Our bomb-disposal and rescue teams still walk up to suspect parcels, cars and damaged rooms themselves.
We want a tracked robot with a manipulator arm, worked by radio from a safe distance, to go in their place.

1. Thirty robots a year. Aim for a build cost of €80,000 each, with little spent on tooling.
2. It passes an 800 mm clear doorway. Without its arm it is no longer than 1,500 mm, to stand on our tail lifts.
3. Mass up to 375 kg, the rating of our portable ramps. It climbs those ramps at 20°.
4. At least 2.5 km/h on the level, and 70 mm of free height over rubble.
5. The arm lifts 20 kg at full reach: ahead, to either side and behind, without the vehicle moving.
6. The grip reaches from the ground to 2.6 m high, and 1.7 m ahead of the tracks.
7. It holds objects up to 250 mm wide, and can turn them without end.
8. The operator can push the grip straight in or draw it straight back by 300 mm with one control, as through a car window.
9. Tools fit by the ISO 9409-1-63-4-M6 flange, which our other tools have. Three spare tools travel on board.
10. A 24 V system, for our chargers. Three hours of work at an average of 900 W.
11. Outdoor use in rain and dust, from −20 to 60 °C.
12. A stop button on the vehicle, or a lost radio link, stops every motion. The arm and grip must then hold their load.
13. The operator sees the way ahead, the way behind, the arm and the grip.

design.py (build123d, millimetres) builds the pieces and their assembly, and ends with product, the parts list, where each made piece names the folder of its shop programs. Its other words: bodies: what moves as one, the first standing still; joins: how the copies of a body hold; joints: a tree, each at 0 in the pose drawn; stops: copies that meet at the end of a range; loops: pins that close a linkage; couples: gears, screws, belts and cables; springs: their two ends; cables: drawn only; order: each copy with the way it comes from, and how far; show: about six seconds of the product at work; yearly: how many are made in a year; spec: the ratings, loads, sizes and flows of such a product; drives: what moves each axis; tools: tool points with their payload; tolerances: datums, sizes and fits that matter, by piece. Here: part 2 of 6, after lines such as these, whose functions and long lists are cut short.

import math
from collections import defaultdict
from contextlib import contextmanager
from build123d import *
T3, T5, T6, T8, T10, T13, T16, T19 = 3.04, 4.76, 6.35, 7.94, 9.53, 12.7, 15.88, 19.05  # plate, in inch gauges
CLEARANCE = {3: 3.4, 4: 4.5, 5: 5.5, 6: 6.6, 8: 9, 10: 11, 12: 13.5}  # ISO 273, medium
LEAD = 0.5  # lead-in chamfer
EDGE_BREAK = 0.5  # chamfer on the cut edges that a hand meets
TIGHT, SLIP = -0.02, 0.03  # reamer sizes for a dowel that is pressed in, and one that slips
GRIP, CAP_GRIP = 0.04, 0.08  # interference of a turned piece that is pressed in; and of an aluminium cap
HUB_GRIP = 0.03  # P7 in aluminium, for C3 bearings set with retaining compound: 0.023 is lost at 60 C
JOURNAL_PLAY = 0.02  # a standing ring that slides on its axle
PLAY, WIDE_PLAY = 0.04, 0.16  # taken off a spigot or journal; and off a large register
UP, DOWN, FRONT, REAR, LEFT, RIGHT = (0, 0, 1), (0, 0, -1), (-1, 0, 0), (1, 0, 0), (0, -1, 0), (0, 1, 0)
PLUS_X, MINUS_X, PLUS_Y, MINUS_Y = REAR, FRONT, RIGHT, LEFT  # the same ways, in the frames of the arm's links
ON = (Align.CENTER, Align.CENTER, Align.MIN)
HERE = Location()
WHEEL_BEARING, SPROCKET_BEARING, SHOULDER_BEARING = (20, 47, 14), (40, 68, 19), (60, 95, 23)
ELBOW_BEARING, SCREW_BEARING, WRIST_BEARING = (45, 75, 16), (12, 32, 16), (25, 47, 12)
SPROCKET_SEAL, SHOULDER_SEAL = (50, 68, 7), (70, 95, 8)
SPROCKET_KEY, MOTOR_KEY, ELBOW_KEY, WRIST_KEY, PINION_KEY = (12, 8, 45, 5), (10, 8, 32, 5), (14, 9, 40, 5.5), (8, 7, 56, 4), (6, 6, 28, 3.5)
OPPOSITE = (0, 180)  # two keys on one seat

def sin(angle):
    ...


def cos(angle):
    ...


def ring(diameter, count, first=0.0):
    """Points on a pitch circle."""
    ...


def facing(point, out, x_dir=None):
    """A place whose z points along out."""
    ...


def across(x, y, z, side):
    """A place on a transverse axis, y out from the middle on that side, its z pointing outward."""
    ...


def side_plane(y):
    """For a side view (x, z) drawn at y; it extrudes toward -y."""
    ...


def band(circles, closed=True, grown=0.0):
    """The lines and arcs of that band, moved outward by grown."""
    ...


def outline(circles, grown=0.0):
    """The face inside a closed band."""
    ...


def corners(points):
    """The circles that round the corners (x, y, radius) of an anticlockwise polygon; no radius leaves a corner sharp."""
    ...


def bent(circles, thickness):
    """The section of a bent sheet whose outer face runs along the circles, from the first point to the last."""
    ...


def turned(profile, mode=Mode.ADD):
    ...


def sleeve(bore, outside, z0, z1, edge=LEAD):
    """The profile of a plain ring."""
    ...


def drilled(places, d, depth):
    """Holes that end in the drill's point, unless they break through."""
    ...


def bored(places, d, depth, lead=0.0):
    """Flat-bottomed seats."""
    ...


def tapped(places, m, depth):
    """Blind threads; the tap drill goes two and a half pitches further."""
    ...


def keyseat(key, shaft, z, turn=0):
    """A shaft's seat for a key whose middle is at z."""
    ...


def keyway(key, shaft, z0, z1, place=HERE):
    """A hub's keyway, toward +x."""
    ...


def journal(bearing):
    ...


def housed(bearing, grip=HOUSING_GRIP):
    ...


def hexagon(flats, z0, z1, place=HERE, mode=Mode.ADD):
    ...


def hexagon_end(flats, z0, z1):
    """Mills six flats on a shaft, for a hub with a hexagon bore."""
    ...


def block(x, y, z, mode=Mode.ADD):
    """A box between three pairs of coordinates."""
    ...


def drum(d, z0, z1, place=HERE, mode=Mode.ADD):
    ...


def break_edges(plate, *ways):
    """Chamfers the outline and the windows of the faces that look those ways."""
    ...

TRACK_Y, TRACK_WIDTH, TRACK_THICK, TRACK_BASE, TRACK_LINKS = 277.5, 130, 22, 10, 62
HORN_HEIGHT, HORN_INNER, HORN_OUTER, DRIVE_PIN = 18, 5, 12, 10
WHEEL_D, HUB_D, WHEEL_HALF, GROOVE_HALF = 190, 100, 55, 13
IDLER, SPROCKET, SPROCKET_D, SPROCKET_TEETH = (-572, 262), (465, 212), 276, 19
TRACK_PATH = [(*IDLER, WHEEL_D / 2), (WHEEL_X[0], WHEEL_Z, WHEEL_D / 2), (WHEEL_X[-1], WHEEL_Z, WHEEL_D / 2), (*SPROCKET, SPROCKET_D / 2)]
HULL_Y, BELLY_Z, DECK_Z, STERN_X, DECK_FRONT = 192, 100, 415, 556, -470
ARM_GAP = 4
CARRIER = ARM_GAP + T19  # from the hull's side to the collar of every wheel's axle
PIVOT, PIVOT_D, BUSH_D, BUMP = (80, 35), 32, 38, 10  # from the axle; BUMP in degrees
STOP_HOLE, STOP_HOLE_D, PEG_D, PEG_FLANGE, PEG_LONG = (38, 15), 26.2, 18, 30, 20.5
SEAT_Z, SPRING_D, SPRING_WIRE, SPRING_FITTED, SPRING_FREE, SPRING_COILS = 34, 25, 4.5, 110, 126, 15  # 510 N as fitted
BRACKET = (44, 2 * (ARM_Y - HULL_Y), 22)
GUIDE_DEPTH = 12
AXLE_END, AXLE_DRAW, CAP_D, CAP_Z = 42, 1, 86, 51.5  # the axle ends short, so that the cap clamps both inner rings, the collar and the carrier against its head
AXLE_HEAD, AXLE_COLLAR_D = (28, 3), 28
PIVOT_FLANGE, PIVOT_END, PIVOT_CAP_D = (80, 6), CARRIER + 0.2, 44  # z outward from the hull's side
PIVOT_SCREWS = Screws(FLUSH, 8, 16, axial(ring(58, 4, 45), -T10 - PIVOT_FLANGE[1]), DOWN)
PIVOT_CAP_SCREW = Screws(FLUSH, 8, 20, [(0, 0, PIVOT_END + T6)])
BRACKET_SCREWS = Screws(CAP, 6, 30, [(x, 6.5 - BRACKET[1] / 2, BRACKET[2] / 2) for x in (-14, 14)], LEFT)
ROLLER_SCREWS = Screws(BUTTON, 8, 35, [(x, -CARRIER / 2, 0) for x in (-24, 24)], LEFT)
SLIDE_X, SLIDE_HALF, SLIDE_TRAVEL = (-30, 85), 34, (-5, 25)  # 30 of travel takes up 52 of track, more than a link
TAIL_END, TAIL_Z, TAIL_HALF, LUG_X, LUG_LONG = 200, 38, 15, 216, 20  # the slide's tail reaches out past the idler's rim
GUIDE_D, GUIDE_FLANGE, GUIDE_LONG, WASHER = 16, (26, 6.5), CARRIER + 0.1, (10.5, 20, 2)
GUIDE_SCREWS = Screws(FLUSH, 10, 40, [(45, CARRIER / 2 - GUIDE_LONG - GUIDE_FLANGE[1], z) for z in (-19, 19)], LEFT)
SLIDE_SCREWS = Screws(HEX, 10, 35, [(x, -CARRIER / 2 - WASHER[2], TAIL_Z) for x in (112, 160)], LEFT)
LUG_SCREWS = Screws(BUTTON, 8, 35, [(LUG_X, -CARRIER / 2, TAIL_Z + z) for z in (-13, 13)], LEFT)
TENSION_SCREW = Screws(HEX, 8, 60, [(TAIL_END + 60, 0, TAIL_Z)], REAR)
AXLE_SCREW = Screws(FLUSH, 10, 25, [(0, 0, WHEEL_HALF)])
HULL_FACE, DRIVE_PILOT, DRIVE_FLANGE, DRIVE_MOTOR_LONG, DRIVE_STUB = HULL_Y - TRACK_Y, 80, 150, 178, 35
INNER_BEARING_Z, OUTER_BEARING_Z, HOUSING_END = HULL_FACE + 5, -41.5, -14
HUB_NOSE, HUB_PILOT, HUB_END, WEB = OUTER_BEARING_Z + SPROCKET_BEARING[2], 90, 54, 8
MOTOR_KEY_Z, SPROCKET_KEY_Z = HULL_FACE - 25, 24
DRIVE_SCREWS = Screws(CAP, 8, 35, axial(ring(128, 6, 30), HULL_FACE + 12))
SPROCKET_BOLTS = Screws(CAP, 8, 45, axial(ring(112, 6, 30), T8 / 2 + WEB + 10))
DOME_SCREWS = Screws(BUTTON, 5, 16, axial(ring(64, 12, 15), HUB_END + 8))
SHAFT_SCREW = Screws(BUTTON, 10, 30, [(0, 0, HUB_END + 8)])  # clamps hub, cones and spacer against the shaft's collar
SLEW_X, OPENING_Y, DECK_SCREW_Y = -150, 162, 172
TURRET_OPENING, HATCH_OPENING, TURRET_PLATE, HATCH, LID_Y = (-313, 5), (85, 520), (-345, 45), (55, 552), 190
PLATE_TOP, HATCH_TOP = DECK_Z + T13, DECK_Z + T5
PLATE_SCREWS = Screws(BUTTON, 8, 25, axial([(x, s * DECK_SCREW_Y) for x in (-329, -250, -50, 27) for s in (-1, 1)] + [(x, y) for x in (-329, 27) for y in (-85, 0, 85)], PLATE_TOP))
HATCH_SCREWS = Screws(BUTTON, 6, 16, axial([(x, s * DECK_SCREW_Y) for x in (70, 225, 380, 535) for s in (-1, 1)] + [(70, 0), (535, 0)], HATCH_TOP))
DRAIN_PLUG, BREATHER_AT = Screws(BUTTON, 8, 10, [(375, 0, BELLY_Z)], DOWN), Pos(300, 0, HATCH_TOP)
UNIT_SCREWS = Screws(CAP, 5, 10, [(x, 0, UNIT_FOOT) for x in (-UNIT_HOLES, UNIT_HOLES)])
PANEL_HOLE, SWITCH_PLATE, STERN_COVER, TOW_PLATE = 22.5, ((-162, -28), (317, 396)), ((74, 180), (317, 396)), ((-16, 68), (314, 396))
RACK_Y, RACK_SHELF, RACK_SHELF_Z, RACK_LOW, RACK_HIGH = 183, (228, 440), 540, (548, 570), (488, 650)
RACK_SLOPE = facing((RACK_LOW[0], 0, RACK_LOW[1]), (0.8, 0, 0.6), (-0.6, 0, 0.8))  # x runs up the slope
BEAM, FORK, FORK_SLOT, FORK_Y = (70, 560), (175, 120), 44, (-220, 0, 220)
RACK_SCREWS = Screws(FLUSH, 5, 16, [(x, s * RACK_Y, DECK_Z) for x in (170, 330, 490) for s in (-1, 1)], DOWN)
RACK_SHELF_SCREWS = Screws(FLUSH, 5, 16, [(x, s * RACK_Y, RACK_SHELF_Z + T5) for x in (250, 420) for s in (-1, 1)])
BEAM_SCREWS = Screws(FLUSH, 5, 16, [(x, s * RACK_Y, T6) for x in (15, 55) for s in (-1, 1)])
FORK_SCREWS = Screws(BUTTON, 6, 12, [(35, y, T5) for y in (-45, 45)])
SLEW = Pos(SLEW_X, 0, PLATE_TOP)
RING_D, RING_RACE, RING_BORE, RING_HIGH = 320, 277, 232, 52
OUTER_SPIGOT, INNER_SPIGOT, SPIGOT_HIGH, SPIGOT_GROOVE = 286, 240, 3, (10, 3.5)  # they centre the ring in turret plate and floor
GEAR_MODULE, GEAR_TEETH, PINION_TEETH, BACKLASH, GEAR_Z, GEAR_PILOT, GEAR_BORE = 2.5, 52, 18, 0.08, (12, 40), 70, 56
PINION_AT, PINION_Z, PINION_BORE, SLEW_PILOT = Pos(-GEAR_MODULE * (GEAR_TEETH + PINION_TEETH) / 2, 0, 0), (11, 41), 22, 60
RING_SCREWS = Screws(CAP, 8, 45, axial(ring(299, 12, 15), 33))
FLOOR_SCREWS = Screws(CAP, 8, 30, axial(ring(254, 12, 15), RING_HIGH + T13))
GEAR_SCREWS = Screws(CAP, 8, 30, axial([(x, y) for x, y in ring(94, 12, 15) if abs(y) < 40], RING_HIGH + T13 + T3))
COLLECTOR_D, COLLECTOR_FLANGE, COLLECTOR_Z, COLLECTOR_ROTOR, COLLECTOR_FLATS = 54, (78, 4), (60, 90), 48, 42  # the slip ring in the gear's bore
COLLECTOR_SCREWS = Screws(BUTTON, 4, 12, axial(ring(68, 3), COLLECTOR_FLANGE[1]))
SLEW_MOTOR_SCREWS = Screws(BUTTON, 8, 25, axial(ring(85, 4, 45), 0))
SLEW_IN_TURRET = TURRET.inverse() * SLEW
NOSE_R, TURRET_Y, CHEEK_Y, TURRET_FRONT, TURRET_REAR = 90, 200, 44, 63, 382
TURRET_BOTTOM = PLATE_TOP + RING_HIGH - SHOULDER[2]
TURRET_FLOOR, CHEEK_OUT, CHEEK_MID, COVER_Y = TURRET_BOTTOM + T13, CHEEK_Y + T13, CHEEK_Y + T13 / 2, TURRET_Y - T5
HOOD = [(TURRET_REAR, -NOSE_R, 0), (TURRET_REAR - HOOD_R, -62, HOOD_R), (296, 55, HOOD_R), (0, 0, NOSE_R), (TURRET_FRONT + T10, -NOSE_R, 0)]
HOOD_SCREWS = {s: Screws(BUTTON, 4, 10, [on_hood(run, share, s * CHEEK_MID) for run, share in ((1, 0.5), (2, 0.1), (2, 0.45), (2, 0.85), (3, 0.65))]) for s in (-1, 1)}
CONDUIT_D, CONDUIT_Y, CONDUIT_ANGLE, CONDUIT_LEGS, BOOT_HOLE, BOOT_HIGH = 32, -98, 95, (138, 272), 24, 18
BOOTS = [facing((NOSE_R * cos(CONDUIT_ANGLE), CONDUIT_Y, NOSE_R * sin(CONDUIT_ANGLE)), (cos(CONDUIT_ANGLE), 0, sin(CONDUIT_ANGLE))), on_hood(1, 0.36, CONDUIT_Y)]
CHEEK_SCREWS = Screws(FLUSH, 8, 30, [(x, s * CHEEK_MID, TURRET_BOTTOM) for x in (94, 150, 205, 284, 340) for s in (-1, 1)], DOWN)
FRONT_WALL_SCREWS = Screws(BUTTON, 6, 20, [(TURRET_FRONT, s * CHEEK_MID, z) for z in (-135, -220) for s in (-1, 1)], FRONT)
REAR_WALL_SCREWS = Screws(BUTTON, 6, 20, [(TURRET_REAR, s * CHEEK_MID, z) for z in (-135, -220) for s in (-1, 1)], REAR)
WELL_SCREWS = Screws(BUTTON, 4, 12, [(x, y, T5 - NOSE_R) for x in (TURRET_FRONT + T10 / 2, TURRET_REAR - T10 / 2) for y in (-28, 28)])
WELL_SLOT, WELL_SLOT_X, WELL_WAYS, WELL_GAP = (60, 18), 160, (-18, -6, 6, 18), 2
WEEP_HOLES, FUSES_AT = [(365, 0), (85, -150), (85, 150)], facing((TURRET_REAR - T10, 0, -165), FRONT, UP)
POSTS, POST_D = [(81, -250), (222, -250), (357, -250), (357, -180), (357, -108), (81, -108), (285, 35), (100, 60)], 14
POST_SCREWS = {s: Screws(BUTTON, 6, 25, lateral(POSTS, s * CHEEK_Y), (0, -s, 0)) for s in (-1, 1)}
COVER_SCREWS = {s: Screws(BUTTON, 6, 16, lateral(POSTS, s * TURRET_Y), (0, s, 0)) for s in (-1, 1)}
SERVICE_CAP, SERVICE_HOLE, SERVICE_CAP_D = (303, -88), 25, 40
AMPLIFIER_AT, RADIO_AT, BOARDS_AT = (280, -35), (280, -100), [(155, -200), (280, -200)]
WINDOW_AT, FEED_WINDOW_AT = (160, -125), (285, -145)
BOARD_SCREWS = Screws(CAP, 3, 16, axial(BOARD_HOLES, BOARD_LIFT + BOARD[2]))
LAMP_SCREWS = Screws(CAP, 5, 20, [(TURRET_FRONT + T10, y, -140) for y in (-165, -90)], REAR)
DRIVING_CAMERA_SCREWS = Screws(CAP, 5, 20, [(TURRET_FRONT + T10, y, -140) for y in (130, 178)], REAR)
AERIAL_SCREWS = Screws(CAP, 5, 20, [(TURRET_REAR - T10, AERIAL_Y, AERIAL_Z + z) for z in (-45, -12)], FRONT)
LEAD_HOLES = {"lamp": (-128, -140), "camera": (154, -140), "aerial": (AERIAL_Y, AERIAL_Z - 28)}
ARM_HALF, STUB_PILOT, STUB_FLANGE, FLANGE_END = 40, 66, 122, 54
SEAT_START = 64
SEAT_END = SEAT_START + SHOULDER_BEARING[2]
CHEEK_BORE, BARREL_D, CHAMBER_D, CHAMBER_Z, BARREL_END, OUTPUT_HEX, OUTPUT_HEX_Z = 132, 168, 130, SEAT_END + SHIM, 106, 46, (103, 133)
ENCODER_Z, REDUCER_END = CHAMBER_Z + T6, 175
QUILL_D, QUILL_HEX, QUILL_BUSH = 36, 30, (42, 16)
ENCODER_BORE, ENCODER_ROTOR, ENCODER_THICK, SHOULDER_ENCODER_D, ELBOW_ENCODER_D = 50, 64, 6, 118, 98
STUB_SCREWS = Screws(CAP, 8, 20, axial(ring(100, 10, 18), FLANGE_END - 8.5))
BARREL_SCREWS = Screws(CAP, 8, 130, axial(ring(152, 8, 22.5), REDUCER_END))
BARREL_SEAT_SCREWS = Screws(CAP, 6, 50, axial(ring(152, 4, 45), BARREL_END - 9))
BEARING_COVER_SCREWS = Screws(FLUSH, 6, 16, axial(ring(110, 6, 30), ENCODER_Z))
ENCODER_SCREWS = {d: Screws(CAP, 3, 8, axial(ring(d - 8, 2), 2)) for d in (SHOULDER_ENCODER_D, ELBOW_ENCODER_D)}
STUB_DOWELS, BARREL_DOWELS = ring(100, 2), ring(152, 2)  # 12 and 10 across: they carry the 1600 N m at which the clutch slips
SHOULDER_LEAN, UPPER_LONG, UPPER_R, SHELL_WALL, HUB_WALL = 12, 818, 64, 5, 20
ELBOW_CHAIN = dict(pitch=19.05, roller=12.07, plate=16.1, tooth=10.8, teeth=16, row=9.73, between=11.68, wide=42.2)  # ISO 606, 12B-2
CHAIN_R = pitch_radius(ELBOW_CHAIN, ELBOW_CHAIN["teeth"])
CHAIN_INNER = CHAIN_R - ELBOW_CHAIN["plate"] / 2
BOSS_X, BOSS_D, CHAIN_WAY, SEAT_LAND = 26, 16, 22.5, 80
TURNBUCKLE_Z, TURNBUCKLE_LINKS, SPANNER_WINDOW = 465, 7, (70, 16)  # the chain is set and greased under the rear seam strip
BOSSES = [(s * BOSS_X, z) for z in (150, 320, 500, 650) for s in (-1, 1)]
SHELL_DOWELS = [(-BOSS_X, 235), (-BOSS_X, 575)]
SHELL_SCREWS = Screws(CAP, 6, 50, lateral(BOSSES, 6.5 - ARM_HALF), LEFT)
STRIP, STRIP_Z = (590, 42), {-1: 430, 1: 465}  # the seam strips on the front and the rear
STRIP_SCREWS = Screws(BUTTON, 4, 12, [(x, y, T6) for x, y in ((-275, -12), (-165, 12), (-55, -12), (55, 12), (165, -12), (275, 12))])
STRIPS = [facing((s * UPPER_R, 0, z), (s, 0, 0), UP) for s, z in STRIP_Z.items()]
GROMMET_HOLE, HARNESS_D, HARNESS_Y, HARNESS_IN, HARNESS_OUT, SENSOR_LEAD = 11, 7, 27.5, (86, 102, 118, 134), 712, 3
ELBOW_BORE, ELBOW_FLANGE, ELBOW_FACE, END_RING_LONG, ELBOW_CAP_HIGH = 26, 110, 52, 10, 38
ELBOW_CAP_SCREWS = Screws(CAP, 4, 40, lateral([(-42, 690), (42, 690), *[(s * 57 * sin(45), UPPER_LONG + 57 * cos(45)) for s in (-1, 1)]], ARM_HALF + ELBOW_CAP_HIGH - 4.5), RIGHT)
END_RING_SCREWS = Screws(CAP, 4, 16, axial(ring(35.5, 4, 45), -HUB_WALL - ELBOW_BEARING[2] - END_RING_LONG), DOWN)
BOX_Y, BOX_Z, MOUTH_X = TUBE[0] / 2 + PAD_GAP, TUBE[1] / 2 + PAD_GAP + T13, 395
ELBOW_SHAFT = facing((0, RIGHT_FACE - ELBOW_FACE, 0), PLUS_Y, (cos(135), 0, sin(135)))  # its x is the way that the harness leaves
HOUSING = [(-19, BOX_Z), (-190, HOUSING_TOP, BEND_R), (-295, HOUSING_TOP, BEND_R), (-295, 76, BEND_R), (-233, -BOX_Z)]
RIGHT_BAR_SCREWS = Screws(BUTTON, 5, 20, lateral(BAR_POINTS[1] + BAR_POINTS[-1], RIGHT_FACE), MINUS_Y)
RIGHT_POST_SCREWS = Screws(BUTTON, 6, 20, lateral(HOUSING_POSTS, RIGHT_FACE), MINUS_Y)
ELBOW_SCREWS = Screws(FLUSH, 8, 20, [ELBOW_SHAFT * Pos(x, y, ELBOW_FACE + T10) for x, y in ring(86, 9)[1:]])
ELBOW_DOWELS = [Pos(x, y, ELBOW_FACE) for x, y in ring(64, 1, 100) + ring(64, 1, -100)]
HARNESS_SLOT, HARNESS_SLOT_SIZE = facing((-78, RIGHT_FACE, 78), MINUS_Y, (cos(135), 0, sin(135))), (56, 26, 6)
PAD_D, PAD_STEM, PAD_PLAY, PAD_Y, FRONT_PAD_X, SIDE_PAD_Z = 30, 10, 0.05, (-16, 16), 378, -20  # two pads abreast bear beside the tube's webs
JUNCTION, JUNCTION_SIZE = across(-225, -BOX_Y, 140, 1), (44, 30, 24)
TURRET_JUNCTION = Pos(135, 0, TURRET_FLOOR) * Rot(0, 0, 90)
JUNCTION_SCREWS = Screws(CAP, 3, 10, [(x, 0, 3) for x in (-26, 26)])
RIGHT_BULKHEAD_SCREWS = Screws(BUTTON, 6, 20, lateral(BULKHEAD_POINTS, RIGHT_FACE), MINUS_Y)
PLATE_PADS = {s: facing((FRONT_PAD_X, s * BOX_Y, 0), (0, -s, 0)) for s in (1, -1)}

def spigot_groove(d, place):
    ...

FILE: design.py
def make_turret_plate():
    with BuildPart() as plate:
        with BuildSketch():
            with Locations((sum(TURRET_PLATE) / 2 - SLEW_X, 0)):
                RectangleRounded(TURRET_PLATE[1] - TURRET_PLATE[0], 2 * LID_Y, 12)
            Circle(GEAR_BORE / 2, mode=Mode.SUBTRACT)
        extrude(amount=-T13)
        break_edges(plate, UP)
        bored([PINION_AT], SLEW_PILOT, T13, LEAD)
        spigot_groove(OUTER_SPIGOT, HERE)
        PLATE_SCREWS.clear(SLEW)
        RING_SCREWS.tap_through()
        SLEW_MOTOR_SCREWS.clear(PINION_AT.inverse())
        COLLECTOR_SCREWS.tap_through()
    return plate.part


def make_hatch():
    with BuildPart() as plate:
        with BuildSketch(Plane.XY.offset(DECK_Z)):
            with Locations((sum(HATCH) / 2, 0)):
                RectangleRounded(HATCH[1] - HATCH[0], 2 * HULL_Y, 8)
        extrude(amount=T5)
        break_edges(plate, UP)
        HATCH_SCREWS.clear()
        RACK_SCREWS.clear()
        bored([BREATHER_AT], PANEL_HOLE, T5)
    return plate.part


def make_magazine_side():
    post = RACK_SHELF[1] + 25
    with BuildPart() as plate:
        with BuildSketch(Plane.XZ):
            add(outline(corners([(140, HATCH_TOP), (RACK_LOW[0], HATCH_TOP), RACK_LOW, RACK_HIGH, (post, RACK_HIGH[1], 8), (post, RACK_SHELF_Z, 10), (RACK_SHELF[0] - 10, RACK_SHELF_Z, 10), (140, 460, 20)])))
            add(outline(corners([(185, 450, 6), (320, 450, 10), (320, 512, 10), (245, 512, 10)])), mode=Mode.SUBTRACT)
            with Locations((405, 481)):
                RectangleRounded(110, 62, 10, mode=Mode.SUBTRACT)
        extrude(amount=T10 / 2, both=True)
        break_edges(plate, LEFT, RIGHT)
        RACK_SCREWS.tap(Pos(0, RACK_Y, 0))
        RACK_SHELF_SCREWS.tap(Pos(0, RACK_Y, 0))
        BEAM_SCREWS.tap(RACK_SLOPE.inverse() * Pos(0, RACK_Y, 0))
    return plate.part


def make_magazine_shelf():
    with BuildPart() as plate:
        with BuildSketch(Plane.XY.offset(RACK_SHELF_Z)):
            with Locations((sum(RACK_SHELF) / 2, 0)):
                RectangleRounded(RACK_SHELF[1] - RACK_SHELF[0], 2 * HULL_Y + 4, 6)
        extrude(amount=T5)
        break_edges(plate, UP, DOWN)
        RACK_SHELF_SCREWS.clear()
    return plate.part


def make_magazine_beam():
    with BuildPart() as plate:
        with BuildSketch():
            RectangleRounded(*BEAM, 6, align=(Align.MIN, Align.CENTER))
        extrude(amount=T6)
        break_edges(plate, UP, DOWN)
        BEAM_SCREWS.clear()
        for y in FORK_Y:
            FORK_SCREWS.tap_through(Pos(0, y, T6).inverse())
    return plate.part


def make_tool_fork():
    with BuildPart() as plate:
        with BuildSketch():
            RectangleRounded(*FORK, 8, align=(Align.MIN, Align.CENTER))
            with Locations((FORK[0], 0)):
                SlotOverall(190, FORK_SLOT, mode=Mode.SUBTRACT)
            with Locations((FORK[0] - 35, 0)), GridLocations(0, 82, 1, 2):
                Circle(5.5, mode=Mode.SUBTRACT)  # the tool's studs drop into these
        extrude(amount=T5)
        FORK_SCREWS.clear()
    return plate.part


# ================================================================ running gear
HUB_SEAT, AXLE_D = housed(WHEEL_BEARING, HUB_GRIP), WHEEL_BEARING[0] - JOURNAL_PLAY
HUB_PROFILE = [(HUB_SEAT, -WHEEL_HALF, LEAD), (HUB_D, -WHEEL_HALF, 1), (HUB_D, -GROOVE_HALF), (60, -GROOVE_HALF), (60, GROOVE_HALF), (HUB_D, GROOVE_HALF), (HUB_D, WHEEL_HALF, 1),
               (CAP_D, WHEEL_HALF, LEAD), (CAP_D, CAP_Z), (60, CAP_Z), (60, AXLE_END), (HUB_SEAT, AXLE_END, LEAD), (HUB_SEAT, AXLE_END - WHEEL_BEARING[2]), (40, AXLE_END - WHEEL_BEARING[2]),
               (40, WHEEL_BEARING[2] - WHEEL_HALF), (HUB_SEAT, WHEEL_BEARING[2] - WHEEL_HALF)]
TYRE_PROFILE = [(HUB_D + 0.1, 0, 1), (WHEEL_D, 0, -4), (WHEEL_D, WHEEL_HALF - GROOVE_HALF, -4), (HUB_D + 0.1, WHEEL_HALF - GROOVE_HALF, 1)]
WHEEL_CAP_PROFILE = [(0, AXLE_END), (28, AXLE_END, LEAD), (28, CAP_Z + 0.5, -2), (CAP_D - 0.8, CAP_Z + 0.5), (CAP_D - 0.8, WHEEL_HALF, LEAD), (0, WHEEL_HALF)]
COLLAR_Z = HULL_FACE + CARRIER
AXLE_HEAD_Z, SPACER_BORE = COLLAR_Z - T19, WHEEL_BEARING[0] + 0.3
AXLE_PROFILE = [(0, AXLE_HEAD_Z - AXLE_HEAD[1]), (AXLE_HEAD[0], AXLE_HEAD_Z - AXLE_HEAD[1], LEAD), (AXLE_HEAD[0], AXLE_HEAD_Z), (20 + GRIP, AXLE_HEAD_Z), (20 + GRIP, COLLAR_Z), (AXLE_D, COLLAR_Z + 2),
                (AXLE_D, AXLE_END - AXLE_DRAW, 1), (0, AXLE_END - AXLE_DRAW)]
AXLE_COLLAR_PROFILE = sleeve(SPACER_BORE, AXLE_COLLAR_D, COLLAR_Z, -WHEEL_HALF, 0.3)
WHEEL_SPACER_PROFILE = sleeve(SPACER_BORE, 26, WHEEL_BEARING[2] - WHEEL_HALF, AXLE_END - WHEEL_BEARING[2], 0.3)
PIVOT_PIN_PROFILE = [(0, -T10 - PIVOT_FLANGE[1]), (PIVOT_FLANGE[0], -T10 - PIVOT_FLANGE[1], LEAD), (PIVOT_FLANGE[0], -T10), (PIVOT_D - 0.06, -T10), (PIVOT_D - 0.06, PIVOT_END, 1), (0, PIVOT_END)]
SLIDE_GUIDE_PROFILE = [(0, 0), (GUIDE_D, 0, LEAD), (GUIDE_D, GUIDE_LONG), (GUIDE_FLANGE[0], GUIDE_LONG), (GUIDE_FLANGE[0], GUIDE_LONG + GUIDE_FLANGE[1], LEAD), (0, GUIDE_LONG + GUIDE_FLANGE[1])]
STOP_PEG_PROFILE = [(CLEARANCE[10], 0), (PEG_FLANGE, 0, LEAD), (PEG_FLANGE, ARM_GAP - 0.5), (PEG_D, ARM_GAP - 0.5, -LEAD), (PEG_D, PEG_LONG, LEAD), (CLEARANCE[10], PEG_LONG)]
ARM_BUSH_PROFILE = [(PIVOT_D, 0.1, LEAD), (46, 0.1), (46, ARM_GAP), (BUSH_D + GRIP, ARM_GAP), (BUSH_D + GRIP, CARRIER, LEAD), (PIVOT_D, CARRIER, LEAD)]


def make_turned(profile):
    with BuildPart() as piece:
        turned(profile)
    return piece.part


def make_wheel_hub():
    """Carries two tyres as a road wheel or idler; bare, it is the return roller."""
    return make_turned(HUB_PROFILE)


def make_tyre():
    return make_turned(TYRE_PROFILE)


def make_wheel_cap():
    """Stands still on the axle's end: it keeps the wheel on, and its rim makes a gap seal with the hub."""
    with BuildPart() as cap:
        turned(WHEEL_CAP_PROFILE)
        AXLE_SCREW.clear()
    return cap.part


def make_wheel_axle():
    """Pressed through its carrier from behind, up to its head."""
    with BuildPart() as axle:
        turned(AXLE_PROFILE)
        AXLE_SCREW.tap()
    return axle.part


def make_axle_collar():
    return make_turned(AXLE_COLLAR_PROFILE)


def make_wheel_spacer():
    return make_turned(WHEEL_SPACER_PROFILE)


def make_stop_peg():
    """Stands in the swing arm's wide hole and ends its travel both ways."""
    return make_turned(STOP_PEG_PROFILE)


def make_swing_arm():
    with BuildPart() as arm:
        with BuildSketch(Plane.XZ):
            add(outline([(0, 0, 22), (*PIVOT, 32), (20, SEAT_Z + 8, -8), (-17, SEAT_Z - 5, 5)]))
        extrude(amount=T19 / 2, both=True)
        for point, d in (((0, 0), 20), (PIVOT, BUSH_D), (STOP_HOLE, STOP_HOLE_D)):
            bored([across(point[0], T19 / 2, point[1], -1)], d, T19)
        drilled([Pos(0, 0, SEAT_Z)], 10 + TIGHT, GUIDE_DEPTH + 1)
    return arm.part


def make_arm_bush():
    return make_turned(ARM_BUSH_PROFILE)


def make_pivot_pin():
    """Goes through the hull's side from within."""
    with BuildPart() as pin:
        turned(PIVOT_PIN_PROFILE)
        PIVOT_SCREWS.clear()
        PIVOT_CAP_SCREW.tap()
    return pin.part


def make_pivot_cap():
    with BuildPart() as cap:
        drum(PIVOT_CAP_D, PIVOT_END, PIVOT_END + T6)
        PIVOT_CAP_SCREW.clear()
    return cap.part


def make_suspension_spring():
    with BuildPart() as spring:
        drum(SPRING_D, 0, SPRING_FITTED)
        drum(SPRING_D - 2 * SPRING_WIRE, 0, SPRING_FITTED, mode=Mode.SUBTRACT)
    return spring.part


def make_spring_bracket():
    with BuildPart() as bracket:
        Box(*BRACKET, align=ON)
        fillet(bracket.edges().filter_by(Axis.Y), 3)
        BRACKET_SCREWS.clear(sunk=6.5)
        drilled([facing((0, 0, 0), DOWN)], 10 + TIGHT, GUIDE_DEPTH + 1)
    return bracket.part


def axle_head_recess(side):
    """In the back of a carrier that lies on that side of the hull."""
    bored([across(0, CARRIER / 2, 0, -side)], AXLE_HEAD[0] + 1, ARM_GAP)


def make_roller_pad():
    with BuildPart() as pad:
        with BuildSketch(Plane.XZ):
            RectangleRounded(70, 34, 8)
            Circle(10, mode=Mode.SUBTRACT)
        extrude(amount=CARRIER / 2, both=True)
        axle_head_recess(-1)
        ROLLER_SCREWS.clear()
    return pad.part


def make_idler_slide(side=-1):
    """Runs under the flanges of two guides; the bolts that clamp it are in its tail, where a socket reaches them with the track on."""
    (front, back), low, high = SLIDE_X, TAIL_Z - TAIL_HALF, TAIL_Z + TAIL_HALF
    with BuildPart() as slide:
        with BuildSketch(Plane.XZ):
            add(outline(corners([(front, -SLIDE_HALF, 8), (back, -SLIDE_HALF, 8), (back, low, 10), (TAIL_END, low, 4), (TAIL_END, high, 4), (front, high, 8)])))
            Circle(10, mode=Mode.SUBTRACT)
            for screws, wide in ((GUIDE_SCREWS, GUIDE_D + 0.2), (SLIDE_SCREWS, CLEARANCE[10])):
                with Locations(*[(p.position.X + sum(SLIDE_TRAVEL) / 2, p.position.Z) for p in screws.places]):
                    SlotCenterToCenter(SLIDE_TRAVEL[1] - SLIDE_TRAVEL[0], wide, mode=Mode.SUBTRACT)
        extrude(amount=CARRIER / 2, both=True)
        axle_head_recess(side)
    return slide.part


def make_right_idler_slide():
    return make_idler_slide(1)


def make_slide_guide():
    with BuildPart() as guide:
        turned(SLIDE_GUIDE_PROFILE)
        GUIDE_SCREWS.clear(GUIDE_SCREWS.places[0] * Pos(0, 0, -GUIDE_LONG - GUIDE_FLANGE[1]))
    return guide.part


def make_tension_lug():
    with BuildPart() as lug:
        with BuildSketch(Plane.XZ):
            with Locations((LUG_X, TAIL_Z)):
                RectangleRounded(LUG_LONG, 46, 3)
        extrude(amount=CARRIER / 2, both=True)
        LUG_SCREWS.clear()
        TENSION_SCREW.tap_through()
    return lug.part


def make_track():
    """Rubber-padded links on steel pins, with two rows of guide horns and a drive pin between each pair.
    The drive pins that lie in the sprocket's pockets are left undrawn"""
    path = Wire(band(TRACK_PATH, grown=TRACK_BASE / 2))
    spots = [(path.position_at(k / TRACK_LINKS), path.tangent_at(k / TRACK_LINKS)) for k in range(TRACK_LINKS)]
    links = [Pos(p) * Rot(0, 0, math.degrees(math.atan2(t.Y, t.X))) for p, t in spots]  # y points inward
    inner, outer = TRACK_BASE / 2, TRACK_BASE / 2 - TRACK_THICK
    with BuildPart() as track:
        with BuildSketch(Plane.XZ):
            add(outline(TRACK_PATH, TRACK_BASE))
            add(outline(TRACK_PATH), mode=Mode.SUBTRACT)
            with Locations(*links):
                Polygon((-16, 0), (-11, outer + 0.6), (0, outer), (11, outer + 0.6), (16, 0), align=None)
        extrude(amount=TRACK_WIDTH / 2, both=True)
        with BuildSketch(side_plane(HORN_OUTER), side_plane(-HORN_INNER)), Locations(*links):
            Polygon((-13, inner - 2), (13, inner - 2), (6, inner + HORN_HEIGHT), (-6, inner + HORN_HEIGHT), align=None)
        extrude(amount=HORN_OUTER - HORN_INNER)
        pins = [link * Pos(0, inner + HORN_HEIGHT / 2) for link in links]
        with BuildSketch(Plane.XZ), Locations(*[p for p in pins if (p.position - Vector(*SPROCKET)).length > SPROCKET_D / 2 + DRIVE_PIN / 2]):
            Circle(DRIVE_PIN / 2)
        extrude(amount=HORN_INNER, both=True)
    return track.part


BEARING_SPAN = INNER_BEARING_Z + SPROCKET_BEARING[2]
DRIVE_HOUSING_PROFILE = [(housed(SPROCKET_BEARING), HULL_FACE - 5, LEAD), (DRIVE_PILOT - WIDE_PLAY, HULL_FACE - 5, LEAD), (DRIVE_PILOT - WIDE_PLAY, HULL_FACE), (DRIVE_FLANGE, HULL_FACE), (DRIVE_FLANGE, HULL_FACE + 12, 1), (88, HULL_FACE + 12, -3),
                         (88, HOUSING_END, 1), (housed(SPROCKET_BEARING), HOUSING_END, LEAD), (housed(SPROCKET_BEARING), OUTER_BEARING_Z), (60, OUTER_BEARING_Z), (60, BEARING_SPAN), (housed(SPROCKET_BEARING), BEARING_SPAN)]
SPROCKET_SHAFT_PROFILE = [(0, HULL_FACE - 45), (DRIVE_STUB - PLAY, HULL_FACE - 45, 1), (DRIVE_STUB - PLAY, HULL_FACE - 2), (48, HULL_FACE - 2), (48, INNER_BEARING_Z), (journal(SPROCKET_BEARING), INNER_BEARING_Z), (journal(SPROCKET_BEARING), HUB_NOSE),
                          (SPROCKET_BEARING[0] - PLAY, HUB_NOSE + 1), (SPROCKET_BEARING[0] - PLAY, HUB_END - 1, 1), (0, HUB_END - 1)]
SPROCKET_HUB_PROFILE = [(SPROCKET_BEARING[0], HUB_NOSE, LEAD), (SPROCKET_SEAL[0], HUB_NOSE, LEAD), (SPROCKET_SEAL[0], -11), (HUB_PILOT - WIDE_PLAY, -11, LEAD), (HUB_PILOT - WIDE_PLAY, T8 / 2 + WEB), (132, T8 / 2 + WEB), (132, T8 / 2 + WEB + 10, 1),
                        (74, T8 / 2 + WEB + 10, -3), (74, HUB_END, LEAD), (SPROCKET_BEARING[0], HUB_END, LEAD)]
SPROCKET_WHEEL_PROFILE = [(HUB_PILOT, T8 / 2, LEAD), (220, T8 / 2), (220, GROOVE_HALF), (SPROCKET_D, GROOVE_HALF, 2), (SPROCKET_D, WHEEL_HALF, 2), (SPROCKET_D - 18, WHEEL_HALF, 1), (SPROCKET_D - 18, 19, -3), (208, 19), (208, T8 / 2 + WEB), (HUB_PILOT, T8 / 2 + WEB)]
DOME_PROFILE = [(CLEARANCE[10], HUB_END), (168, HUB_END, -12), (196, 36), (SPROCKET_D - 20, 36), (SPROCKET_D - 20, 41, 1), (208, 41), (178, HUB_END + 8, -18), (CLEARANCE[10], HUB_END + 8)]
CONE_SPACER_PROFILE = sleeve(SPROCKET_BEARING[0] + 0.3, 48, BEARING_SPAN, OUTER_BEARING_Z, 0.3)


def make_cone_spacer():
    """Faced at assembly to leave the taper bearings 0.03 of end float."""
    return make_turned(CONE_SPACER_PROFILE)


def make_drive_housing():
    with BuildPart() as housing:
        turned(DRIVE_HOUSING_PROFILE)
        DRIVE_SCREWS.clear()
    return housing.part


def make_sprocket_shaft():
    with BuildPart() as shaft:
        turned(SPROCKET_SHAFT_PROFILE)
        keyseat(MOTOR_KEY, DRIVE_STUB, MOTOR_KEY_Z)
        keyseat(SPROCKET_KEY, SPROCKET_BEARING[0], SPROCKET_KEY_Z)
        SHAFT_SCREW.tap()
    return shaft.part


def make_sprocket_hub():
    with BuildPart() as hub:
        turned(SPROCKET_HUB_PROFILE)
        keyway(SPROCKET_KEY, SPROCKET_BEARING[0], HUB_NOSE, HUB_END)
        SPROCKET_BOLTS.clear()
        DOME_SCREWS.tap()
    return hub.part


def make_sprocket_wheel():
    with BuildPart() as wheel:
        turned(SPROCKET_WHEEL_PROFILE)
        SPROCKET_BOLTS.clear()
    return wheel.part


def toothed(teeth, seat_r, seat, tip_r, tip):
    """A sprocket's outline: seats of radius seat on the circle seat_r, between rounded tips."""
    seats, tips = ring(2 * seat_r, teeth), ring(2 * (tip_r - tip), teeth, 180 / teeth)
    return outline([circle for a, b in zip(seats, tips) for circle in ((*a, -seat), (*b, tip))])


def make_sprocket_plate():
    with BuildPart() as plate:
        with BuildSketch():
            add(toothed(SPROCKET_TEETH, SPROCKET_D / 2 - HORN_HEIGHT / 2, DRIVE_PIN / 2 + 0.5, SPROCKET_D / 2 - 1, 14))
            Circle(HUB_PILOT / 2 + 0.2, mode=Mode.SUBTRACT)
            with PolarLocations(90, 12):
                Circle(18, mode=Mode.SUBTRACT)
        extrude(amount=T8 / 2, both=True)
        SPROCKET_BOLTS.clear()
    return plate.part


def make_sprocket_dome():
    with BuildPart() as dome:
        turned(DOME_PROFILE)
        DOME_SCREWS.clear()
    return dome.part


# ================================================================ turret
def spur(teeth):
    """An involute spur gear's outline (20 degrees), with a tooth on +x."""
    pitch_r, fillet_r = GEAR_MODULE * teeth / 2, 0.38 * GEAR_MODULE
    base_r, tip_r, root_r = pitch_r * cos(20), pitch_r + GEAR_MODULE, pitch_r - 1.25 * GEAR_MODULE

    def involute(r):
        angle = math.acos(min(base_r / r, 1))
        return math.degrees(math.tan(angle) - angle)

    def polar(r, angle):
        return Vector(r * cos(angle), r * sin(angle))

    half = math.degrees((math.pi * GEAR_MODULE - 2 * BACKLASH) / 4 / pitch_r) + involute(pitch_r)
    low = root_r + 1.2 * fillet_r
    flank = [(r, half - involute(r)) for r in (low + (tip_r - low) * k / 6 for k in range(7))]
    foot = flank[0][1] + math.degrees(0.95 * fillet_r / root_r)
    edges = []
    for at in (360 * k / teeth for k in range(teeth)):
        rising, falling = [polar(r, at - a) for r, a in flank], [polar(r, at + a) for r, a in flank[::-1]]
        edges += [Edge.make_tangent_arc(polar(root_r, at - foot), polar(1, at - foot + 90), rising[0]), Edge.make_spline(rising), Edge.make_three_point_arc(rising[-1], polar(tip_r, at), falling[0]), Edge.make_spline(falling),
                  Edge.make_tangent_arc(polar(root_r, at + foot), polar(1, at + foot - 90), falling[-1]), Edge.make_three_point_arc(polar(root_r, at + foot), polar(root_r, at + 180 / teeth), polar(root_r, at + 360 / teeth - foot))]
    return Face(Wire(edges))


GEAR_D, PINION_D = GEAR_MODULE * (GEAR_TEETH + 2), GEAR_MODULE * (PINION_TEETH + 2)
GEAR_PROFILE = [(GEAR_BORE, GEAR_Z[0], 2), (GEAR_D, GEAR_Z[0]), (GEAR_D, GEAR_Z[1]), (114, GEAR_Z[1], -2), (114, RING_HIGH), (GEAR_PILOT - PLAY, RING_HIGH, -LEAD), (GEAR_PILOT - PLAY, RING_HIGH + 6, LEAD), (GEAR_BORE, RING_HIGH + 6, 2)]
PINION_PROFILE = [(PINION_BORE, PINION_Z[0], LEAD), (PINION_D, PINION_Z[0]), (PINION_D, PINION_Z[1]), (PINION_BORE, PINION_Z[1], LEAD)]


def cut_teeth(teeth, span):
    with BuildSketch(Plane.XY.offset(span[0])) as gaps:
        Circle(GEAR_MODULE * (teeth + 4) / 2)
        add(spur(teeth), mode=Mode.SUBTRACT)
    extrude(gaps.sketch, amount=span[1] - span[0], dir=UP, mode=Mode.SUBTRACT)


def make_slew_gear():
    with BuildPart() as gear:
        turned([(d + 1 if d == GEAR_D else d, *rest) for d, *rest in GEAR_PROFILE])
        cut_teeth(GEAR_TEETH, GEAR_Z)
        GEAR_SCREWS.tap()
    return gear.part


def make_slew_pinion():
    with BuildPart() as pinion:
        turned([(d + 1 if d == PINION_D else d, *rest) for d, *rest in PINION_PROFILE])
        cut_teeth(PINION_TEETH, PINION_Z)
        for turn in OPPOSITE:
            keyway(PINION_KEY, PINION_BORE, *PINION_Z, Rot(0, 0, turn))
    return pinion.part


def make_pinion_washer():
    with BuildPart() as washer:
        with BuildSketch():
            Circle(15)
            Circle(CLEARANCE[6] / 2, mode=Mode.SUBTRACT)
        extrude(amount=T3)
    return washer.part


def make_turret_floor():
    with BuildPart() as floor:
        block((TURRET_FRONT, TURRET_REAR), (-COVER_Y, COVER_Y), (TURRET_BOTTOM, TURRET_FLOOR))
        break_edges(floor, UP, DOWN)
        underside = SLEW_IN_TURRET * facing((0, 0, RING_HIGH), DOWN)
        bored([underside], GEAR_PILOT, T13, LEAD)
        spigot_groove(INNER_SPIGOT, underside)
        bored([Pos(x, y, TURRET_FLOOR) for x, y in WEEP_HOLES], 4.5, T13)
        FLOOR_SCREWS.clear(SLEW_IN_TURRET.inverse())
        GEAR_SCREWS.clear(SLEW_IN_TURRET.inverse())
        CHEEK_SCREWS.clear()
        JUNCTION_SCREWS.tap_through(TURRET_JUNCTION.inverse())
    return floor.part

def make_slip_ring_driver():
    """Lies under the gear's screws, shuts its bore, and turns the slip ring's rotor by its flats."""
    with BuildPart() as driver:
        with BuildSketch(Plane.XY.offset(RING_HIGH + T13)):
            RectangleRounded(110, 2 * CHEEK_Y - 2, 12)
        extrude(amount=T3)
        with BuildSketch(Plane.XY.offset(RING_HIGH + T13)):
            Circle(COLLECTOR_ROTOR / 2 + 0.3)
            Rectangle(2 * COLLECTOR_ROTOR, COLLECTOR_FLATS + 0.6, mode=Mode.INTERSECT)
        extrude(amount=T3, mode=Mode.SUBTRACT)
        GEAR_SCREWS.clear()
    return driver.part


def make_turret_cheek():
    """Drawn as the right one; every hole in its face goes through, so it serves on the left too."""
    front, rear = TURRET_FRONT + T10, TURRET_REAR - T10
    with BuildPart() as cheek:
        with BuildSketch(side_plane(CHEEK_OUT)):
            add(outline([(front, TURRET_FLOOR, 0), (rear, TURRET_FLOOR, 0), (rear, -NOSE_R + 4, 0), (TURRET_REAR - T3, -NOSE_R + 4, 0), *[(x, z, r - T3) for x, z, r in HOOD[1:4]], (front, T3 - NOSE_R, 0)]))
            for middle, size in ((WINDOW_AT, (100, 44, 15)), (FEED_WINDOW_AT, (80, 26, 10))):
                with Locations(middle):
                    RectangleRounded(*size, mode=Mode.SUBTRACT)
        extrude(amount=T13)
        break_edges(cheek, LEFT, RIGHT)
        bored([across(0, CHEEK_OUT, 0, 1)], CHEEK_BORE, T13)
        for screws in (BARREL_SCREWS, BARREL_SEAT_SCREWS):
            screws.tap_through(across(0, 0, 0, 1).inverse())
        bored([across(x, CHEEK_OUT, z, 1) for x, z in BARREL_DOWELS], 10 + TIGHT, T13)
        POST_SCREWS[1].clear()
        for screws in (CHEEK_SCREWS, FRONT_WALL_SCREWS, REAR_WALL_SCREWS, HOOD_SCREWS[1]):
            screws.tap()
        for x, z in (AMPLIFIER_AT, RADIO_AT):
            UNIT_SCREWS.tap_through(across(x, CHEEK_OUT, z, 1).inverse())
        for x, z in BOARDS_AT:
            BOARD_SCREWS.tap_through(across(x, CHEEK_OUT, z, 1).inverse())
    return cheek.part


def make_turret_front_wall():
    with BuildPart() as wall:
        block((TURRET_FRONT, TURRET_FRONT + T10), (-COVER_Y, COVER_Y), (TURRET_FLOOR, -NOSE_R))
        break_edges(wall, FRONT)
        for screws in (FRONT_WALL_SCREWS, LAMP_SCREWS, DRIVING_CAMERA_SCREWS):
            screws.clear()
        bored([facing((TURRET_FRONT, *LEAD_HOLES[lead]), FRONT) for lead in ("lamp", "camera")], 14, T10)
        WELL_SCREWS.tap()
    return wall.part


def make_turret_rear_wall():
    with BuildPart() as wall:
        block((TURRET_REAR - T10, TURRET_REAR), (-COVER_Y, COVER_Y), (TURRET_FLOOR, -NOSE_R))
        break_edges(wall, REAR)
        REAR_WALL_SCREWS.clear()
        AERIAL_SCREWS.clear()
        UNIT_SCREWS.tap_through(FUSES_AT.inverse())
        bored([facing((TURRET_REAR, *LEAD_HOLES["aerial"]), REAR)], 11, T10)
        WELL_SCREWS.tap()
    return wall.part


def make_well_lid():
    """The floor of the slot in which the upper arm lies back; the arm's harness is gripped and sealed where it rises through it."""
    with BuildPart() as lid:
        with BuildSketch(Plane.XY.offset(-NOSE_R)):
            with Locations(((TURRET_FRONT + TURRET_REAR) / 2, 0)):
                Rectangle(TURRET_REAR - TURRET_FRONT, 2 * (CHEEK_Y - WELL_GAP))
            with Locations((WELL_SLOT_X, 0)):
                SlotOverall(*WELL_SLOT, rotation=90, mode=Mode.SUBTRACT)
        extrude(amount=T5)
        WELL_SCREWS.clear()
    return lid.part


def make_hood(side):
    with BuildPart() as hood:
        with BuildSketch(side_plane(max(side * CHEEK_Y, side * COVER_Y))):
            add(bent(HOOD, T3))
        extrude(amount=COVER_Y - CHEEK_Y)
        break_edges(hood, LEFT, RIGHT)
        HOOD_SCREWS[side].clear()
        if side < 0:
            bored([boot * Pos(0, 0, 1) for boot in BOOTS], BOOT_HOLE, 8)
    return hood.part


def make_left_hood():
    return make_hood(-1)


def make_right_hood():
    return make_hood(1)


def make_turret_cover():
    with BuildPart() as cover:
        with BuildSketch(side_plane(TURRET_Y)):
            add(outline([(TURRET_FRONT + 3, TURRET_BOTTOM + 3, 3), (TURRET_REAR - 3, TURRET_BOTTOM + 3, 3), *HOOD[1:4], (TURRET_FRONT - 10, -NOSE_R - 10, -10)]))
        extrude(amount=T5)
        break_edges(cover, LEFT, RIGHT)
        bored([across(SERVICE_CAP[0], TURRET_Y, SERVICE_CAP[1], 1)], SERVICE_HOLE, T5)
        COVER_SCREWS[1].clear()
    return cover.part


SERVICE_CAP_PROFILE = [(0, -4.5), (SERVICE_HOLE + CAP_GRIP, -4.5, LEAD), (SERVICE_HOLE + CAP_GRIP, 0), (SERVICE_CAP_D, 0), (SERVICE_CAP_D, 5, -3), (0, 5)]


def make_service_cap():
    return make_turned(SERVICE_CAP_PROFILE)


def post_profile(length):
    return [(0, 0), (POST_D, 0, LEAD), (POST_D, length, LEAD), (0, length)]


def make_post(length):
    with BuildPart() as post:
        turned(post_profile(length))
        tapped([facing((0, 0, 0), DOWN), Pos(0, 0, length)], 6, 14)
    return post.part


def make_cover_post():
    return make_post(COVER_Y - CHEEK_OUT)


def make_housing_post():
    return make_post(2 * BOX_Y)


BARREL_PROFILE = [(STUB_FLANGE + 3, 50), (CHEEK_BORE - WIDE_PLAY, 50, LEAD), (CHEEK_BORE - WIDE_PLAY, CHEEK_OUT), (BARREL_D, CHEEK_OUT), (BARREL_D, BARREL_END, 1), (CHAMBER_D, BARREL_END, LEAD), (CHAMBER_D, CHAMBER_Z),
                  (housed(SHOULDER_BEARING), CHAMBER_Z, LEAD), (housed(SHOULDER_BEARING), FLANGE_END + 1, LEAD), (STUB_FLANGE + 3, FLANGE_END + 1)]
STUB_ROOT = [(STUB_PILOT - PLAY, ARM_HALF - 3, LEAD), (STUB_PILOT - PLAY, ARM_HALF), (STUB_FLANGE, ARM_HALF), (STUB_FLANGE, FLANGE_END, LEAD), (SHOULDER_SEAL[0], FLANGE_END), (SHOULDER_SEAL[0], SEAT_START, LEAD), (journal(SHOULDER_BEARING), SEAT_START), (journal(SHOULDER_BEARING), SEAT_END, LEAD)]
OUTPUT_SEAT = [(58, OUTPUT_HEX_Z[0]), (54, OUTPUT_HEX_Z[0]), (54, OUTPUT_HEX_Z[1], 2), (0, OUTPUT_HEX_Z[1])]
DRIVE_STUB_PROFILE = [(0, ARM_HALF - 3), *STUB_ROOT, (58, SEAT_END), *OUTPUT_SEAT]
HOLLOW_END = OUTPUT_HEX_Z[0] - 3
HOLLOW_STUB_PROFILE = [(QUILL_D + 2, ARM_HALF - 3, LEAD), *STUB_ROOT, (58, SEAT_END), (58, ENCODER_Z), (ENCODER_BORE - PLAY, ENCODER_Z), (ENCODER_BORE - PLAY, HOLLOW_END, LEAD), (QUILL_BUSH[0], HOLLOW_END, LEAD), (QUILL_BUSH[0], HOLLOW_END - QUILL_BUSH[1]), (QUILL_D + 2, HOLLOW_END - QUILL_BUSH[1])]
QUILL_BUSH_PROFILE = sleeve(QUILL_D, QUILL_BUSH[0] + GRIP, 0, QUILL_BUSH[1])
HEX_SPAN = (-10, ARM_HALF - 2)
QUILL_PROFILE = [(0, HEX_SPAN[0]), (QUILL_D - 0.06, HEX_SPAN[0]), (QUILL_D - 0.06, HOLLOW_END + 0.2), (58, HOLLOW_END + 0.2), *OUTPUT_SEAT]
BARREL_LEAD = facing((BARREL_D / 2 * cos(CONDUIT_ANGLE), BARREL_D / 2 * sin(CONDUIT_ANGLE), -CONDUIT_Y), (cos(CONDUIT_ANGLE), sin(CONDUIT_ANGLE), 0))


def make_shoulder_barrel():
    """Holds one shoulder bearing, which goes in from outboard, its seal and a gearmotor."""
    with BuildPart() as barrel:
        turned(BARREL_PROFILE)
        BARREL_SCREWS.clear()
        BARREL_SEAT_SCREWS.clear(sunk=9)
        BEARING_COVER_SCREWS.tap()
        bored([Pos(x, y, BARREL_END) for x, y in BARREL_DOWELS], 10 + SLIP, BARREL_END - CHEEK_OUT)
        bored([BARREL_LEAD * Pos(0, 0, 1)], 9, 24)
    return barrel.part


def make_bearing_cover():
    """Presses the taper bearing's cup through the shim under it."""
    with BuildPart() as cover:
        with BuildSketch(Plane.XY.offset(CHAMBER_Z)):
            Circle(CHAMBER_D / 2 - 1)
            Circle(42, mode=Mode.SUBTRACT)
        extrude(amount=T6)
        BEARING_COVER_SCREWS.clear()
        ENCODER_SCREWS[SHOULDER_ENCODER_D].tap_through(Pos(0, 0, -ENCODER_Z))
    return cover.part


def make_shoulder_drive_stub():
    with BuildPart() as stub:
        turned(DRIVE_STUB_PROFILE)
        STUB_SCREWS.clear(sunk=8.5)
        bored([Pos(x, y, FLANGE_END) for x, y in STUB_DOWELS], 12 + SLIP, FLANGE_END - ARM_HALF)
        hexagon_end(OUTPUT_HEX, *OUTPUT_HEX_Z)
    return stub.part


def make_shoulder_hollow_stub():
    with BuildPart() as stub:
        turned(HOLLOW_STUB_PROFILE)
        STUB_SCREWS.clear(sunk=8.5)
    return stub.part


def make_quill_bush():
    return make_turned(QUILL_BUSH_PROFILE)


def make_elbow_quill():
    """Carries the elbow's torque through the hollow stub to the lower chain wheel."""
    with BuildPart() as quill:
        turned(QUILL_PROFILE)
        hexagon_end(QUILL_HEX, *HEX_SPAN)
        hexagon_end(OUTPUT_HEX, *OUTPUT_HEX_Z)
    return quill.part


# ================================================================ upper arm
def make_shell(side):
    """Half of the upper arm, from the seam at y = 0 outward."""
    ends, inner_r = [(0, 0), (0, UPPER_LONG)], UPPER_R - SHELL_WALL
    with BuildPart() as shell:
        with BuildSketch(Plane.XZ):
            add(outline([(*end, UPPER_R) for end in ends]))
        extrude(amount=ARM_HALF, dir=(0, side, 0))
        chamfer(shell.faces().sort_by(Axis.Y)[-1 if side > 0 else 0].edges(), 2)
        for depth, face in ((CHAIN_WAY, outline([(*end, inner_r) for end in ends])), (ARM_HALF - SHELL_WALL, outline(corners([(-inner_r, 70, 10), (inner_r, 70, 10), (inner_r, UPPER_LONG - 70, 10), (-inner_r, UPPER_LONG - 70, 10)])))):
            with BuildSketch(Plane.XZ):
                add(face)
                with Locations(*BOSSES, *SHELL_DOWELS):
                    Circle(BOSS_D / 2, mode=Mode.SUBTRACT)
            extrude(amount=depth, dir=(0, side, 0), mode=Mode.SUBTRACT)
        for x, z in ends:
            drum(SEAT_LAND, HUB_WALL, CHAIN_WAY, across(x, 0, z, side))
        block((inner_r - 1, UPPER_R), (0, side * SPANNER_WINDOW[1]), [TURNBUCKLE_Z + end * SPANNER_WINDOW[0] / 2 for end in (-1, 1)], Mode.SUBTRACT)
        seats = [facing((x, side * HUB_WALL, z), (0, -side, 0)) for x, z in ends]
        bored(seats, housed(ELBOW_BEARING), ELBOW_BEARING[2], LEAD)
        bored(seats, STUB_PILOT, ARM_HALF)
        STUB_SCREWS.tap_through(across(0, 0, 0, side).inverse())
        drilled([facing((x, 0, z), (0, -side, 0)) for x, z in SHELL_DOWELS], 8 + (TIGHT if side < 0 else SLIP), 14)
        for strip in STRIPS:
            STRIP_SCREWS.tap_through(strip.inverse(), more=3)
        if side < 0:
            SHELL_SCREWS.clear(sunk=6.5, edge=EDGE_BREAK)
        else:
            SHELL_SCREWS.tap()
            bored([across(x, ARM_HALF, z, 1) for x, z in STUB_DOWELS], 12 + TIGHT, ARM_HALF - CHAIN_WAY)
            bored([facing((UPPER_R, HARNESS_Y, z), REAR) for z in HARNESS_IN], GROMMET_HOLE, SHELL_WALL)
            with BuildSketch(side_plane(ARM_HALF)), Locations((0, HARNESS_OUT)):
                RectangleRounded(36, 64, 9)
            extrude(amount=SHELL_WALL, mode=Mode.SUBTRACT)
            ELBOW_CAP_SCREWS.tap()
            ENCODER_SCREWS[ELBOW_ENCODER_D].tap(across(0, ARM_HALF, UPPER_LONG, 1).inverse())
    return shell.part


def make_left_shell():
    return make_shell(-1)


def make_right_shell():
    return make_shell(1)


def make_seam_strip():
    with BuildPart() as strip:
        with BuildSketch():
            RectangleRounded(*STRIP, 5)
        extrude(amount=T6)
        break_edges(strip, UP)
        STRIP_SCREWS.clear()
    return strip.part


ROW = (ELBOW_CHAIN["row"] - ELBOW_CHAIN["tooth"] / 2, ELBOW_CHAIN["row"] + ELBOW_CHAIN["tooth"] / 2)
CHAIN_WHEEL_D, SHROUD_D = 106, round(2 * CHAIN_INNER - 0.05, 1)
CHAIN_WHEEL_RIM = [(54, -HUB_WALL), (54, 1 - HUB_WALL), (70, 1 - HUB_WALL), (70, -ROW[1]), (CHAIN_WHEEL_D, -ROW[1]), (CHAIN_WHEEL_D, -ROW[0]), (SHROUD_D, -ROW[0]), (SHROUD_D, ROW[0]), (CHAIN_WHEEL_D, ROW[0]), (CHAIN_WHEEL_D, ROW[1]),
                   (70, ROW[1]), (70, HUB_WALL - 1), (54, HUB_WALL - 1), (54, HUB_WALL)]
JOURNAL_D, JOURNAL_END = journal(ELBOW_BEARING), HUB_WALL + ELBOW_BEARING[2]
LOWER_WHEEL_PROFILE = [(QUILL_HEX, -JOURNAL_END), (JOURNAL_D, -JOURNAL_END, LEAD), (JOURNAL_D, -HUB_WALL), *CHAIN_WHEEL_RIM, (JOURNAL_D, HUB_WALL), (JOURNAL_D, JOURNAL_END, LEAD), (QUILL_HEX, JOURNAL_END)]
UPPER_WHEEL_PROFILE = [(JOURNAL_D + PLAY, -HUB_WALL, LEAD), *CHAIN_WHEEL_RIM, (JOURNAL_D + PLAY, HUB_WALL, LEAD)]


def chain_wheel_gaps():
    with BuildSketch() as gaps:
        Circle(CHAIN_WHEEL_D)
        add(toothed(ELBOW_CHAIN["teeth"], CHAIN_R, ELBOW_CHAIN["roller"] / 2 + 0.1, CHAIN_WHEEL_D / 2 - 0.3, 2.2), mode=Mode.SUBTRACT)
    return gaps.sketch


def make_lower_chain_wheel():
    with BuildPart() as wheel:
        turned(LOWER_WHEEL_PROFILE)
        extrude(chain_wheel_gaps(), amount=ROW[1], both=True, mode=Mode.SUBTRACT)
        hexagon(QUILL_HEX + 0.02, -JOURNAL_END, JOURNAL_END, mode=Mode.SUBTRACT)
    return wheel.part


def make_upper_chain_wheel():
    with BuildPart() as wheel:
        turned(UPPER_WHEEL_PROFILE)
        extrude(chain_wheel_gaps(), amount=ROW[1], both=True, mode=Mode.SUBTRACT)
        for turn in OPPOSITE:
            keyway(ELBOW_KEY, ELBOW_BEARING[0], -HUB_WALL, HUB_WALL, Rot(0, 0, turn))
    return wheel.part


ELBOW_SHAFT_PROFILE = [(ELBOW_BORE, 0.3 - JOURNAL_END, 1), (JOURNAL_D, 0.3 - JOURNAL_END, LEAD), (JOURNAL_D, JOURNAL_END), (54, JOURNAL_END), (54, ARM_HALF + 1), (ELBOW_FLANGE, ARM_HALF + 1), (ELBOW_FLANGE, ELBOW_FACE, LEAD), (ELBOW_BORE, ELBOW_FACE)]
END_RING_PROFILE = [(ELBOW_BORE, 0, 1), (54, 0), (54, ARM_HALF - JOURNAL_END), (ENCODER_BORE - PLAY, ARM_HALF - JOURNAL_END), (ENCODER_BORE - PLAY, END_RING_LONG, LEAD), (ELBOW_BORE, END_RING_LONG, 1)]
END_RING_AT = facing((0, 0, -JOURNAL_END), DOWN, PLUS_X)
HARNESS_GROOVE = (24, 9)


def make_elbow_shaft():
    with BuildPart() as shaft:
        turned(ELBOW_SHAFT_PROFILE)
        for turn in OPPOSITE:
            keyseat(ELBOW_KEY, ELBOW_BEARING[0], 0, turn)
        block((0, ELBOW_FLANGE), (-HARNESS_GROOVE[0] / 2, HARNESS_GROOVE[0] / 2), (ELBOW_FACE - HARNESS_GROOVE[1], ELBOW_FACE), Mode.SUBTRACT)
        ELBOW_SCREWS.tap_through(ELBOW_SHAFT, more=2)
        bored(ELBOW_DOWELS, 8 + TIGHT, ELBOW_FACE - ARM_HALF - 1)
        END_RING_SCREWS.tap()
    return shaft.part


def make_elbow_end_ring():
    with BuildPart() as end_ring:
        turned(END_RING_PROFILE)
        END_RING_SCREWS.clear(END_RING_AT)
    return end_ring.part


def make_elbow_cap():
    with BuildPart() as cap:
        with BuildSketch(side_plane(ARM_HALF + ELBOW_CAP_HIGH)):
            add(outline([(-36, 686, 16), (36, 686, 16), (0, UPPER_LONG, UPPER_R - 1)]))
        extrude(amount=ELBOW_CAP_HIGH)
        with BuildSketch(side_plane(ARM_HALF + ELBOW_CAP_HIGH - 3)):
            add(outline([(0, 702, 26), (0, UPPER_LONG, 51)]))
        extrude(amount=ELBOW_CAP_HIGH - 3, mode=Mode.SUBTRACT)
        ELBOW_CAP_SCREWS.clear(sunk=4.5)
    return cap.part


# ================================================================ forearm
def forearm_outline():
    return outline(corners([(MOUTH_X, -BOX_Z), (MOUTH_X, BOX_Z), *HOUSING]))


def make_forearm_right_plate():
    with BuildPart() as plate:
        with BuildSketch(side_plane(-BOX_Y)):
            add(forearm_outline())
            with Locations((HARNESS_SLOT.position.X, HARNESS_SLOT.position.Z)):
                RectangleRounded(*HARNESS_SLOT_SIZE, rotation=135, mode=Mode.SUBTRACT)
        extrude(amount=T10)
        break_edges(plate, PLUS_Y, MINUS_Y)
        for screws in (ELBOW_SCREWS, RIGHT_BAR_SCREWS, RIGHT_POST_SCREWS, RIGHT_BULKHEAD_SCREWS):
            screws.clear()
        bored([ELBOW_SHAFT * dowel * Pos(0, 0, T10) for dowel in ELBOW_DOWELS], 8 + SLIP, T10)
        bored([PLATE_PADS[-1]], PAD_STEM + TIGHT, T10)
        JUNCTION_SCREWS.tap_through(JUNCTION.inverse())
    return plate.part
